Our welders clean and strip MIG guns with whatever is on the bench, and ruin nozzles and contact tips doing it.
We want one pair of welding pliers for the whole job, sold through our tool catalogue.

1. Volume: 100,000 a year.
2. Size: at most 225 mm long, 60 mm across the closed handles, and 350 g.
3. Nozzle cleaning, nozzle off the gun: scrape spatter from the bore and the rim. The tool must enter a 10 mm mouth and reach at least 35 mm into a 16 mm bore.
4. Contact tips: grip and unscrew tips of 7 to 10 mm diameter.
5. Nozzles: grip and twist off bodies of 18 to 25 mm diameter. They may be hot, so the handle coverings must stay at least 5 mm away from them.
6. Wire: pull and cut steel welding wire of 0.6 to 1.2 mm. A firm squeeze of 300 N must cut it.
7. Cutting edges: 55 HRC or harder.
8. Strength: no lasting bend after a full squeeze of 500 N at the middle of the handles, whatever is in the jaws. The tool is also twisted in use, and gives light hammer taps.
9. The front end must open at least 45 mm for general gripping.
10. Environment: hot spatter, grinding dust and drops onto concrete. Nothing small may fall off or jam.
11. The handles must hold in oily gloves, and their coverings must not pull off.
12. The maker is a hand-tool forge with machining and moulding shops. It can give this job one pair of forging dies, and its heat-treatment line runs one hardening step per piece.

The designer's answer:

**1. What the hand can deliver**

The hand's force acts about 80 mm behind the pivot. Two cases size the tool:

- Everyday cut: I allow 1,300 N for 1.2 mm wire (1.13 mm² at about 1,150 N/mm²), to be tested.
- Full squeeze: with wire 12 mm from the pivot, the edges see 500 × 80 / 12 = 3,330 N. The pivot carries that plus the hand, 3,830 N.

**2. Where the five jobs sit along the tool**

The cutter needs the most force, so it sits next to the joint, centred about 16.6 mm ahead of the pivot. There the cut takes 1,300 × 16.6 / 80 = 270 N. If it changed places with the contact-tip hole, at 27.5 mm, it would take 447 N and fail the 300 N limit.

The nozzle opening goes behind the joint, 28.3 mm from the pivot, where the squeeze is multiplied by 80 / 28.3 = 2.8. Ahead of the tip hole it would sit about 43 mm out and get only 1.9. It would also push the nose out by some 20 mm, to the length limit.

The order from the front is nose, tip hole between the hammer lugs, cutter, joint, nozzle opening, grips.

**3. Two levers from one pair of dies**

A box joint, with one lever passing through the other, needs two different forgings. Two full 12 mm levers laid over each other would be 24 mm thick, with jaws out of line. I use a lap joint. Each lever is cut to 6 mm at its boss, and jaws and handles share one plane. The forging is symmetrical about its parting at mid thickness, so the second lever is the first turned over. Machining makes the differences.

The levers are C45 steel, hardened and tempered to 45 HRC. With one hardening step I must choose between tough jaws and hard edges. A lever at 55 HRC throughout would be brittle at the jaw roots and under hammer taps, so I choose toughness.

**4. A joint that stays in line when twisted**

- A 19.5 mm boss turns in a 20 mm lap.
- The rivet is 6.93 mm in a 6.90 mm bore in the bottom lever, so it is fast there. It is 6.97 mm in a 7.00 mm bore in the top lever, which turns on it.
- Shear is 3,830 N / 37.9 mm² = 101 MPa, which unhardened 23MnB4 can carry. The lap also bends the rivet and presses on it unevenly, which has to be worked out before release. The rivet stays soft because its tail is spun cold.
- Two 90° countersunk heads, 9.5 mm across, hold the lap faces together and finish flush.
- A groove 3 mm wide and 0.5 mm deep round each lap holds oil and rounds the corner.
- Shoulders beside the bosses stop the levers at 40°, with the nose tips 55 mm apart.

There is no return spring: spatter would clog it and it could be lost. A finger between the handles opens the tool.

**5. Cutting wire without breaking the jaw**

The edges butt. Passing blades would need a side clearance that wear in the joint soon spoils. Each wedge is 80°: a 35° bevel to the front face, a 45° relief to the back, and a 0.15 mm land. Offcuts fall out through the relief.

That relief reaches 10.3 mm into a jaw only 15 mm wide beside the joint. In the bottom lever it cuts into the half of the thickness that joins jaw to boss. This lever therefore keeps a web from boss to jaw, with a 4 mm foot radius, and the top lever has a pocket to clear it. The web also leads wire that is pushed too far back onto the edges. Edges and nose teeth are ground in one plane, so they shut together.

**6. Gripping round copper**

The tip hole is 6.5 mm wide when shut, so a 7 mm tip is tight before the jaws meet. Notches at its ends give four corners that bite on 8 to 10 mm tips.

The nozzle opening is 15 mm wide when shut. Its arcs have a 13 mm radius, just over that of the largest nozzle, with teeth at 0.8 mm pitch. A 25 mm nozzle holds the levers about 20° open, well inside their travel.

**7. A nose that fits the bores**

The shut nose tapers from 15.4 × 8 mm to 6.6 × 3 mm over 44 mm. Across its corners it is 7 mm at the tip, so it enters a 10 mm mouth. In a 16 mm bore it goes about 40 mm deep. Its corners scrape the bore, and the shoulders at its root are meant to scrape the rim. Cross teeth at 0.9 mm pitch near the tip pull wire.

**8. Handles for oily gloves and hot nozzles**

The shank thins from 12 mm to a tang 8.5 mm thick at its root and 7.5 mm at its end. A 12 mm tang would add about 35 g, taking the tool close to its mass limit, and would fatten the grip.

A hard TPE sleeve is stretched over the curved tang, 0.3 mm undersize on each side. Six forged barbs bite into its bore. A finger guard stops the hand, and the slanted mouth stays about 7 mm from a 25 mm nozzle. A soft TPE pad with round studs covers the outer side, and fuses to the sleeve in moulding.

**Making**

- Lever blanks: drop forge, trim and coin. This asks for 5° draft, rounded corners and 0.4 mm of stock on the faces.
- Lever joint: mill lap, pocket and groove; drill, ream and countersink. Lap and bore share one set-up.
- Lever working faces: broach teeth, openings, bevel and relief. Teeth run straight through the thickness, and the cutter's slots are open at both ends.
- Lever finish: harden and temper, then grind the faces, the closing plane and the top lever's bore.
- Rivet: cold head from wire, then grind the running faces.
- Sleeve: injection mould round a loose curved mandrel. The bore tapers along the bow, so the mandrel swings out.
- Pad: second shot over the sleeve on its mandrel. Low studs strip from the cavity.

Nothing is bought in finished; wire, bar and TPE come as stock.

**Assembly**

1. Oil the laps and lay the top lever across the bottom one.
2. Press the rivet in from the front until the lap faces touch.
3. Spin the tail into the back countersink and linish both faces flush.
4. Ease the joint to a slight drag and try the cutter on wire.
5. Swing each finished grip along its tang, pad outward, until it seats.
6. Wipe with oil and pack.

**Check against the brief**

- Length, width, mass: met, at 203 mm, 54 mm and 310 g against limits of 225 mm, 60 mm and 350 g.
- Bore cleaning: met, with a 7 mm nose tip for the 10 mm mouth and about 40 mm of reach in a 16 mm bore, where 35 mm is asked.
- Rim cleaning: not shown. With the nose inserted, the shoulders reach the rim only for bores from about 17 mm. Smaller rims must be drawn across a shoulder from outside. The shoulders keep the forging's rounded edges, so scraping is to be tested both ways; if they slide over spatter, they need a ground edge.
- Contact tips of 7 to 10 mm: met for size; the hold when unscrewing is to be tested. Tips under 6.5 mm are not gripped by the hole.
- Nozzles of 18 to 25 mm: met for size, with about 7 mm to the sleeve against the 5 mm asked; the hold when twisting is to be tested.
- Wire pulling: to be tested.
- Cutting at 300 N: missed at the outer end. The force is about 200 N at the throat and 270 N at mid-cutter, but 350 N at the far end. Wire must lie within about 18 mm of the pivot. The edges meet over just under 10 mm, which is short for a cutter. The outer end does cut 1.0 mm wire, at 350 × (1.0 / 1.2)² = 243 N. The miss stays open: ending the edges 18 mm from the pivot would cure it on this estimate, but leave only about 6.5 mm of edge. The buyer must say whether the outer end may stay for thinner wire instead. The catalogue and the pack would then tell welders to lay 1.2 mm wire right back at the throat, which leaves room if the 1,300 N, still to be tested, proves low.
- Edge hardness: missed. One hardening step leaves the edges at 45 HRC, so they will blunt sooner. Induction hardening them to 57 HRC would need a second step. Question to the buyer: may an outside hardener do it, at an extra cost per lever?
- 500 N squeeze: missed by my estimate, and still to be tested. I estimate about 1,240 MPa at the bottom jaw's root with wire at the throat, against a yield near 1,250, so there is no real margin. A hand further back exceeds it. At the very tip of the nose, one spot in the top lever may reach 1,340 MPa and yield a little. Both levers need more steel at these places; how much has to be worked out, within the 40 g left under the mass limit and allowing for the softer band that induction hardening would leave beside the edges. The model that follows lacks this steel, and the edge hardening is unsettled: both hold up its release.
- Twisting and hammer taps: to be tested.
- Front opening: met, at 55 mm against 45 mm.
- Dust, spatter and drops: to be tested. There is no loose small part, but the joint is not sealed.
- Grip hold and pull-off: to be tested. The grips give no rated electrical protection.
- Volume: 100,000 a year suits dies, broaches and moulds; output is to be tested on the line.

design.py (build123d, millimetres) builds the pieces and their assembly, and ends with product, the parts list, where each made piece names the folder of its shop programs. Its other words: bodies: what moves as one, the first standing still; joins: how the copies of a body hold; joints: a tree, each at 0 in the pose drawn; holds_by: the pair that keeps a setting, or hand, or load; stops: copies that meet at the end of a range; order: each copy with the way it comes from, and how far; show: about six seconds of the product at work; stands: false if it is held, hung or bolted down; set: formed after fitting; yearly: how many are made in a year; spec: the ratings, loads, sizes and flows of such a product.

FILE: design.py
"""MIG welding pliers, 8 inch, without an opening spring. The pivot is the origin and the nose points along +y."""
from functools import cache
from math import asin, atan2, degrees, hypot, radians, tan

from build123d import *


# One forging for both levers, as the top one lies: jaw on -x, handle on +x, parting at z = 0
THICK, FACE_STOCK = 12, 0.4  # the faces are coined, and only ground
HALF, THROUGH = THICK / 2, 30
DRAFT, CORNER_R, EDGE_R = 5, 2.5, 2
NOSE_TIP, NOSE_ROOT, NOSE_R = (-3.3, 80), (-7.7, 36), 1
NOSE_THICK_TIP, NOSE_THICK_ROOT = 3, 8
NOSE_SLOPE = degrees(atan2((NOSE_THICK_ROOT - NOSE_THICK_TIP) / 2, NOSE_TIP[1] - NOSE_ROOT[1]))
JAW_CORNER, SHANK_CORNER = (-15, 5.5), (15.8, -5.7)
HAMMER = [(-6.5, 36.4), (-8.5, 35.3), (-21.6, 34), (-22.4, 27), (-22.2, 20.3), (JAW_CORNER[0], 18.5)]
JAW_FLANK = [(15.6, -3.5), (11.5, -1.5), (11.5, 5), (2, 13), (2, HAMMER[0][1])]  # as forged
NOZZLE_FLANK = [(JAW_CORNER[0], 3), (-11.5, 1), (-11.5, -5), (-5, -12), (0, -13), (0, -19), (5, -25), (5, -31), (3, -36), (3, -41.5)]  # as forged
TANG_INNER = [(10.2, -49), (15.6, -84), (11.6, -118)]
TANG_OUTER = [(18.3, -119.5), (23.4, -84), (19.5, -50)]  # both sides taper along the grip's bow
RAMP_FROM, RAMP_TO, RAMP_R = -41, -46, 4  # the shank thins to the tang
TANG_THICK, TAIL_THICK, TANG_END = 8.5, 7.5, TANG_OUTER[0][1] - 1
BARB_WIDTH, BARB_HIGH, BARB_LENGTH = 3.2, 0.6, 5  # on both faces of the tang: they bite into the sleeve
BARB_ANGLES = (-12, -9, 11)  # on the grip's bow, clear of the thin wall under the pad

# Joint
BOSS_R, LAP_PLAY, HEAD_D = 9.75, 0.25, 9.5
LAP_WALL = BOSS_R + LAP_PLAY
NECK_R, SMALL_NECK_R = 1, 0.5  # where the shank leaves the boss on the side that a squeeze stretches, and at the other necks
GROOVE_WIDTH, GROOVE_DEPTH, GROOVE_R = 3, 0.5, 1  # round the lap's floor: it holds oil and takes the notch out of the corner
PIVOT_D, PIVOT_PLAY, END_PLAY = 7, 0.03, 0.01  # the top lever on the rivet
SEAT_D, SEAT_TIGHT, LEAD_IN = 6.9, 0.03, 0.3  # the rivet in the bottom lever
JAW_LEAN, SHANK_LEAN = 20, 12  # of the shoulders, which meet at full opening
SHANK_OFFSET = -Vector(SHANK_CORNER).rotate(Axis.Z, SHANK_LEAN).Y
OPENING = SHANK_LEAN + degrees(asin(SHANK_OFFSET / hypot(*JAW_CORNER)) + atan2(JAW_CORNER[1], -JAW_CORNER[0]))

# Working faces
JAW_GAP, RUN_OUT, NECK_GAP = 0.25, 0.4, 0.1  # each jaw stands back behind the teeth, ahead of the edge and behind it
CLOSING_STOCK = 0.1  # on edge and teeth, which are ground in one plane and shut together
TOOTH_GAP = [(-0.3, 0), (0, -0.3), (0.3, 0), (0, 0.3)]
NOSE_TEETH, NOSE_PITCH = 18, 0.9
TIP_Y, TIP_R, TIP_WIDTH, TIP_NOTCH = 27.5, 3.5, 6.5, 1  # for contact tips of 7 to 10 mm, which bear on the corners of the notches
RECESS_FROM, RECESS_TO, BEVEL_WIDTH = 10, 23, 2.25
RECESS_R = 0.5  # in the recess's corners, for the quench
EDGE_FROM, EDGE_TO = 10.8, 21.5  # begins clear of the neck's radius
BEVEL_ANGLE, RELIEF_ANGLE, LAND = 35, 45, 0.15  # to the front face and to the back face: a wedge of 80 degrees
RELIEF_FROM, RELIEF_TO, RELIEF_R = 11.5, 22, 1  # leaves walls of 1.5 to the bottom lever's lap and to the tip hole
TOP_RELIEF_FROM = 9.8  # the top lever's edge runs back to its boss, and shuts on the end of that wall
WEB_ANGLE = 50  # a web leaves the bottom lever's boss here: it braces the jaw and leads the wire onto the edges
THROAT_FROM, THROAT_TO, THROAT_R, FOOT_R = 5.3, 15.7, 5, 4  # a pocket beside the lap, whose foot blends the wall into the web
WEB_ROOM = 7  # the top lever's pocket reaches this far into its jaw, to clear the web
EDGE_Z = HALF - BEVEL_WIDTH * tan(radians(BEVEL_ANGLE))
FLAT_X, HEEL = 1.8, [(4.6, -36), (5.4, -46)]
NOZZLE_Y, NOZZLE_R, NOZZLE_WIDTH = -28.3, 13, 15  # for gas nozzles of 18 to 25 mm
NOZZLE_TEETH, NOZZLE_FIRST, NOZZLE_ARC = 27, -37, 94

# Grip: its sections stand on a bow, at angles from the crown toward the head
BOW_R, BOW_CROWN = 135, (19.8, -83.5)
BOW_AXIS = Axis((BOW_CROWN[0] - BOW_R, BOW_CROWN[1], 0), (0, 0, 1))
GRIP_THICK, COLLAR_THICK = 13.5, 16
GRIP = (13.6, GRIP_THICK, 5.5)  # width, thickness, corner radius
SECTIONS = [*[(angle, 0, GRIP) for angle in range(-14, 11, 4)],  # angle, shift outward, section
            (14, -0.5, (14.2, 14.2, 5.2)), (17, -0.6, (15.8, 15.2, 4.5)),
            (20, 0, (18.2, 15.9, 3.5)), (23, 1, (20.8, COLLAR_THICK, 3))]
MOUTH = [(4.6, -49), (16.5, -30.5)]
GUARD_AT, GUARD_SIZE, GUARD_LEAN, GUARD_R = (18.8, -41.2), (11, 11.5, 15), 6, 1.5
STRETCH = 0.3  # the sleeve's bore is this much under the tang on each side
PAD_EDGE, PAD_ENDS = [(18.3, -61.8), (20.7, -82), (19.8, -100.3)], [(28, -105), (28, -50)]
PAD_DEPTH = 1.2
STUD_R, STUD_STEP, STUD_GAP = 0.55, 0.6, 1.7  # the step is in degrees along the bow
STUD_FIRST, STUD_LAST = -12, [18, 18, 18, 17, 16]  # steps from the crown; the side lines end sooner


@cache
def forged_body(under=0):
    """Head, boss, shank and tang, with the draft and the round edges of the dies."""
    high = HALF + FACE_STOCK
    with BuildPart() as body:
        with BuildSketch() as plan:
            with BuildLine():
                Polyline(TANG_OUTER[-1], *JAW_FLANK, *HAMMER, *NOZZLE_FLANK, TANG_INNER[0])
                ThreePointArc(*TANG_INNER)
                Line(TANG_INNER[-1], TANG_OUTER[0])
                ThreePointArc(*TANG_OUTER)
            make_face()
            fillet(plan.vertices(), CORNER_R)
            if under:
                offset(amount=-under)
        extrude(amount=high + 0.5, dir=(0, 0, 1))
        draft(body.faces().sort_by(Axis.Z)[1:-1], Plane.XY, DRAFT)
        with BuildSketch(Plane.YZ) as side, Locations((0, -under)):
            Polygon((NOSE_TIP[1], 0), (NOSE_TIP[1], high), (RAMP_FROM, high), (RAMP_TO, TANG_THICK / 2), (TANG_END, TAIL_THICK / 2), (TANG_END, 0), align=None)
            fillet(side.vertices().filter_by_position(Axis.X, RAMP_TO, RAMP_FROM), RAMP_R)
        extrude(amount=THROUGH, both=True, mode=Mode.INTERSECT)
        tops = body.faces().filter_by(lambda face: face.normal_at().Z > 0.8)
        walls = (body.faces() - tops).edges()
        fillet([edge for edge in tops.edges() if edge in walls], EDGE_R - under)
        mirror(about=Plane.XY)
    return body.part


def nose_height(y):
    return NOSE_THICK_TIP / 2 + (NOSE_TIP[1] - y) * tan(radians(NOSE_SLOPE))


def tang_height(y):
    return (TANG_THICK + (TAIL_THICK - TANG_THICK) * (y - RAMP_TO) / (TANG_END - RAMP_TO)) / 2


def barbs():
    """Ramps that the sleeve slides over, with their steep ends toward the head."""
    sunk = 0.2
    with BuildPart() as part:
        with Locations([at.location * Pos(Y=tang_height(at.origin.Y) - sunk) for at in map(station, BARB_ANGLES)]):
            Wedge(BARB_WIDTH, BARB_HIGH + sunk, BARB_LENGTH, sunk, sunk, BARB_WIDTH - sunk, 1, align=(Align.CENTER, Align.MIN, Align.CENTER))
        mirror(about=Plane.XY)
    return part.part


@cache
def forging():
    """The body with its barbs and its nose, which tapers both ways."""
    tip, inside = Vector(NOSE_TIP), JAW_FLANK[-1][0] - 0.2
    root = tip + (Vector(NOSE_ROOT) - tip) * 1.05
    with BuildPart() as part:
        with BuildSketch() as plan:
            Polygon((inside, root.Y), (inside, tip.Y), tip, root, align=None)
            fillet(plan.vertices().group_by(Axis.Y)[-1], NOSE_R)
        extrude(amount=HALF, taper=DRAFT)
        split(bisect_by=Plane((0, 0, nose_height(0) + FACE_STOCK)).rotated((-NOSE_SLOPE, 0, 0)), keep=Keep.BOTTOM)
        mirror(about=Plane.XY)
        add([forged_body(), barbs()])
    return part.part


def at_neck(vertex):
    return abs(hypot(vertex.X, vertex.Y) - BOSS_R) < 0.01 < abs(vertex.Y)


@cache
def flanks(front):
    """What is cut off the forging on the jaw's side and on the nozzle grip's side of the boss."""
    tip = NOSE_TIP[1]
    with BuildSketch() as jaw_side:
        along = Vector(1, 0).rotate(Axis.Z, -SHANK_LEAN)
        inner, outer = Vector(SHANK_CORNER) - along * 10, Vector(SHANK_CORNER) + along * 20
        Polygon((CLOSING_STOCK, tip + 2), (CLOSING_STOCK, tip - (NOSE_TEETH + 1) * NOSE_PITCH), (-JAW_GAP, NOSE_ROOT[1]), (-JAW_GAP, TIP_Y),
                (-RUN_OUT, TIP_Y), (-RUN_OUT, EDGE_TO + RUN_OUT), (CLOSING_STOCK, EDGE_TO), (CLOSING_STOCK, EDGE_FROM),
                (-NECK_GAP, EDGE_FROM - RUN_OUT), (-NECK_GAP, 0), inner, outer, (outer.X, tip + 2), align=None)
        with Locations((TIP_R - TIP_WIDTH / 2, TIP_Y)):
            Circle(TIP_R)
        with Locations((0, TIP_Y - TIP_WIDTH / 2), (0, TIP_Y + TIP_WIDTH / 2)):
            RegularPolygon(TIP_NOTCH, 4)
        with Locations([(0, tip - (k + 1) * NOSE_PITCH) for k in range(NOSE_TEETH)]):
            Polygon(*TOOTH_GAP, align=None)
        Circle(BOSS_R, mode=Mode.SUBTRACT)
        fillet(jaw_side.vertices().filter_by(at_neck).sort_by(Axis.Y)[0], NECK_R)
        fillet(jaw_side.vertices().filter_by(at_neck).sort_by(Axis.Y)[-1], SMALL_NECK_R)
        if front < 0:  # web
            Rectangle(BOSS_R, BOSS_R, WEB_ANGLE, align=Align.MIN, mode=Mode.SUBTRACT)
    with BuildSketch() as nozzle_side:
        along = Vector(1, 0).rotate(Axis.Z, -JAW_LEAN)
        inner, outer = Vector(JAW_CORNER) + along * 10, Vector(JAW_CORNER) - along * 4
        Polygon(outer, (outer.X, HEEL[1][1]), HEEL[1], HEEL[0], (FLAT_X, NOZZLE_Y), (FLAT_X, 0), inner, align=None)
        with Locations((NOZZLE_WIDTH / 2 - NOZZLE_R, NOZZLE_Y)):
            Circle(NOZZLE_R)
            with PolarLocations(NOZZLE_R, NOZZLE_TEETH, NOZZLE_FIRST, NOZZLE_ARC):
                Polygon(*TOOTH_GAP, align=None)
        Circle(BOSS_R, mode=Mode.SUBTRACT)
        fillet(nozzle_side.vertices().filter_by(at_neck), SMALL_NECK_R)
    return jaw_side.sketch, nozzle_side.sketch


def slope(z, angle):
    """The plane square to one face of the cutting wedge: its x lies along the edge, and its y leaves the steel at that angle to z."""
    return Plane((0, 0, z), (0, 1, 0), Vector(1, 0).rotate(Axis.Y, angle))


def cutter_slots(front):
    """The front recess and the back relief, each as its plane and its section. Both run straight down their slopes."""
    start = RECESS_FROM if front > 0 else BOSS_R - 1  # on the lap's side the recess runs out into the lap
    with BuildSketch() as recess, Locations((start, 0)):
        RectangleRounded(RECESS_TO - start, THROUGH, RECESS_R, align=Align.MIN)
    start = TOP_RELIEF_FROM if front > 0 else RELIEF_FROM
    with BuildSketch() as relief, Locations((start, 0)):
        RectangleRounded(RELIEF_TO - start, THROUGH, RELIEF_R, align=Align.MIN)
    return ((slope(front * EDGE_Z, 90 - front * (90 - BEVEL_ANGLE)), recess.sketch),
            (slope(front * (EDGE_Z - LAND), 90 + front * (90 - RELIEF_ANGLE)), relief.sketch))


def lever(front, bore, sink, throat, land_from):
    """front is 1 if the cutter's short bevel lies on the boss's face, and -1 if on the lap's side.
    throat is the x at which the pocket beside the lap ends, and land_from the y at which the edge's ground land begins."""
    root, tip = NOSE_ROOT[1], NOSE_TIP[1] + 1
    with BuildPart() as part:
        add(forging())
        with BuildSketch(Plane.YZ):  # ground faces of head and nose
            Polygon((RAMP_TO, HALF), (root, HALF), (root, nose_height(root)), (tip, nose_height(tip)), (tip, THICK), (RAMP_TO, THICK), align=None)
            mirror(about=Plane.XZ)
        extrude(amount=THROUGH, both=True, mode=Mode.SUBTRACT)
        for flank in flanks(front):
            extrude(flank, THICK, both=True, mode=Mode.SUBTRACT)
        with BuildSketch(Plane.XZ):  # lap for the other lever's boss, with its groove and the lead-in of the bore
            Rectangle(LAP_WALL - GROOVE_R, THICK, align=(Align.MIN, Align.MAX))
            with Locations((LAP_WALL, GROOVE_DEPTH)):
                RectangleRounded(GROOVE_WIDTH, THICK, GROOVE_R, align=Align.MAX)
            Polygon((0, 0), (bore / 2 + LEAD_IN, 0), (0, bore / 2 + LEAD_IN), align=None)
        revolve(axis=Axis.Z, mode=Mode.SUBTRACT)
        with BuildPart(mode=Mode.SUBTRACT) as pocket:
            with BuildSketch(Plane.XY.offset(GROOVE_DEPTH)), Locations((throat, THROAT_FROM)):
                RectangleRounded(THROUGH, THROAT_TO - THROAT_FROM, THROAT_R, align=Align.MIN)
            extrude(amount=-THICK)
            fillet(pocket.edges().group_by(Axis.Z)[-1], FOOT_R)
        for plane, section in cutter_slots(front):
            extrude(plane * section, THROUGH, both=True, mode=Mode.SUBTRACT)
        with Locations((0, land_from, 0)):  # ground land of the edge and crests of the teeth
            Box(1, tip, THROUGH, align=(Align.MIN, Align.MIN, Align.CENTER), mode=Mode.SUBTRACT)
        with Locations((0, 0, HALF)):
            CounterSinkHole(bore / 2, sink / 2, counter_sink_angle=90)
    return part.part


TOP_LEVER = dict(front=1, bore=PIVOT_D, sink=HEAD_D + 2 * END_PLAY, throat=-WEB_ROOM, land_from=EDGE_FROM - RUN_OUT)
BOTTOM_LEVER = dict(front=-1, bore=SEAT_D, sink=HEAD_D, throat=-NECK_GAP, land_from=RELIEF_FROM + NECK_GAP / 2)


def make_top_lever():
    return lever(**TOP_LEVER)


def make_bottom_lever():
    return lever(**BOTTOM_LEVER)


def make_rivet():
    """As set: it is pressed into the bottom lever until the lap faces touch, and the top lever turns on it."""
    head, pivot, seat = HEAD_D / 2, (PIVOT_D - PIVOT_PLAY) / 2, (SEAT_D + SEAT_TIGHT) / 2
    with BuildPart() as rivet:
        with BuildSketch(Plane.XZ):
            Polygon((0, -HALF), (head, -HALF), (seat, head - seat - HALF), (seat, -LEAD_IN), (pivot, LEAD_IN), (pivot, HALF - head + pivot),
                    (head, HALF), (0, HALF), align=None)
        revolve(axis=Axis.Z)
    return rivet.part


def station(angle):
    """The plane square to the bow: its x points outward and its y up."""
    out = Vector(1, 0).rotate(Axis.Z, angle)
    return Plane(BOW_AXIS.position + out * BOW_R, out, out.rotate(Axis.Z, -90))


@cache
def grip_body():
    """The outside of sleeve and pad together, without the studs."""
    tail = station(SECTIONS[0][0])
    with BuildPart() as body:
        for angle, shift, section in SECTIONS:
            with BuildSketch(station(angle)), Locations((shift, 0)):
                RectangleRounded(*section)
        loft()
        with BuildSketch(tail):  # domed end
            RectangleRounded(*GRIP)
            split(bisect_by=Plane.YZ)
        revolve(axis=Axis(tail.origin, (0, 0, -1)), revolution_arc=180)
        with BuildPart(Location(GUARD_AT, GUARD_LEAN)) as guard:
            Box(*GUARD_SIZE)
            fillet(guard.edges(), GUARD_R)
        with BuildSketch():  # slanted mouth
            Polygon(*MOUTH, (THROUGH, MOUTH[1][1]), (THROUGH, 0), (0, 0), (0, MOUTH[0][1]), align=None)
        extrude(amount=COLLAR_THICK, both=True, mode=Mode.SUBTRACT)
    return body.part


@cache
def pad_zone():
    """The part of the grip's skin that is soft."""
    with BuildPart() as zone:
        with BuildSketch():
            with BuildLine():
                ThreePointArc(*PAD_EDGE)
                Polyline(PAD_EDGE[-1], *PAD_ENDS, PAD_EDGE[0])
            make_face()
        extrude(amount=GRIP_THICK, both=True)
        with BuildSketch(station(SECTIONS[0][0])):
            RectangleRounded(*GRIP)
            offset(amount=-PAD_DEPTH)
        revolve(axis=BOW_AXIS, revolution_arc=SECTIONS[-1][0] - SECTIONS[0][0], mode=Mode.SUBTRACT)
    return zone.part


@cache
def sleeve_bore():
    """The ground shank and the tang without its barbs, smaller for a stretch fit."""
    with BuildPart() as bore:
        add(forged_body(STRETCH))
        for face in (Plane.XY, -Plane.XY):
            split(bisect_by=face.offset(HALF - STRETCH), keep=Keep.BOTTOM)
    return bore.part


def make_grip_sleeve():
    with BuildPart() as sleeve:
        add(grip_body())
        add(pad_zone(), mode=Mode.SUBTRACT)
        add(sleeve_bore(), mode=Mode.SUBTRACT)
    return sleeve.part


def stud_places():
    """Lines of studs along the bow, evenly spaced round the section's outer side."""
    with BuildSketch() as section:
        RectangleRounded(*GRIP)
    rim = section.wire()
    middle, places = rim.param_at_point((GRIP[0] / 2, 0, 0)), []
    for line in range(1 - len(STUD_LAST), len(STUD_LAST)):
        spot = rim.position_at((middle + line * STUD_GAP / rim.length) % 1)
        outward = Plane(spot, (0, 0, 1), spot).location
        places += [station(k * STUD_STEP).location * outward for k in range(STUD_FIRST, STUD_LAST[abs(line)] + 1)]
    return places


def make_grip_pad():
    with BuildPart() as pad:
        add(grip_body())
        add(pad_zone(), mode=Mode.INTERSECT)
        with Locations(stud_places()):
            Sphere(STUD_R)
    return pad.part


LIFT = COLLAR_THICK / 2  # the collars of the grips are the lowest points

if __name__ == "__main__":
    top, bottom = Location((0, 0, LIFT)), Location((0, 0, LIFT), (0, 180, 0))
    sleeve, pad = make_grip_sleeve(), make_grip_pad()
    assembly = Compound(children=[
        bottom * make_bottom_lever(),  # Bottom lever-1
        top * make_top_lever(),  # Top lever-1
        top * make_rivet(),  # Rivet-1
        *[place * sleeve for place in (bottom, top)],  # Grip sleeve
        *[place * pad for place in (bottom, top)],  # Grip pad
    ])


def grip_steps(n, side):
    """The pad is moulded onto the sleeve, which is then pushed along the curved tang."""
    centre = [side * BOW_AXIS.position.X, BOW_AXIS.position.Y, LIFT]
    pad = {"put": [f"Grip pad-{n}"], "from": [side, 0, 0], "travel": 15}
    return [{"group": f"grip {n}", "steps": [{"put": [f"Grip sleeve-{n}"]}, pad]},
            {"put": [f"@grip {n}"], "turn": {"at": centre, "axis": [0, 0, -side], "angle": 40}, "from": [0, -1, 0], "travel": 10}]


product = {
    "name": "MIG welding pliers",
    "yearly": 100000,
    "pieces": {
        "Bottom lever": {"folder": "bottom_lever", "material": "steel C45", "finish": "steel"},
        "Top lever": {"folder": "top_lever", "material": "steel C45", "finish": "steel"},
        "Rivet": {"folder": "rivet", "material": "bolt steel 23MnB4", "finish": "steel", "set": True},
        "Grip sleeve": {"folder": "grip_sleeve", "material": "TPE", "finish": "#1c1c1e plastic"},  # a hard grade of TPE
        "Grip pad": {"folder": "grip_pad", "material": "TPE", "finish": "#c8101e plastic"},  # a soft grade of TPE
    },
    "bodies": {"bottom": ["Bottom lever-1", "Rivet-1", "Grip sleeve-1", "Grip pad-1"], "top": ["Top lever-1", "Grip sleeve-2", "Grip pad-2"]},
    "joins": [["Rivet-1", "Bottom lever-1", "stake"],
              ["Grip sleeve-1", "Bottom lever-1", "press"], ["Grip sleeve-2", "Top lever-1", "press"],
              ["Grip pad-1", "Grip sleeve-1", "overmould"], ["Grip pad-2", "Grip sleeve-2", "overmould"]],
    "joints": [{"name": "jaws", "type": "hinge", "on": "bottom", "moves": "top", "at": [0, 0, LIFT], "axis": [0, 0, 1],
                "range": [0, OPENING], "holds_by": "hand"}],
    "stops": [{"joint": "jaws", "at": at, "between": ["Top lever-1", "Bottom lever-1"]} for at in (0, OPENING)],  # edges and teeth, shoulders
    # Before the grips go on, the riveted pair is linished flush, eased to a slight drag and tried on wire
    "order": [{"put": ["Bottom lever-1"]}, {"put": ["Top lever-1"], "from": [0, 0, 1], "travel": 15},
              {"put": ["Rivet-1"], "from": [0, 0, 1], "travel": 15}, *grip_steps(1, -1), *grip_steps(2, 1)],
    "show": [{"move": {"jaws": angle}, "seconds": seconds} for angle, seconds in ((OPENING, 1.8), (0, 1.6), (15, 0.8), (0, 0.5), (15, 0.8), (0, 0.5))],
    "stands": False,
    "spec": {"size": [203, 55, None], "grams": 310, "loads": [{"joint": "jaws", "newtons": 500}]},  # a hand's full squeeze
}
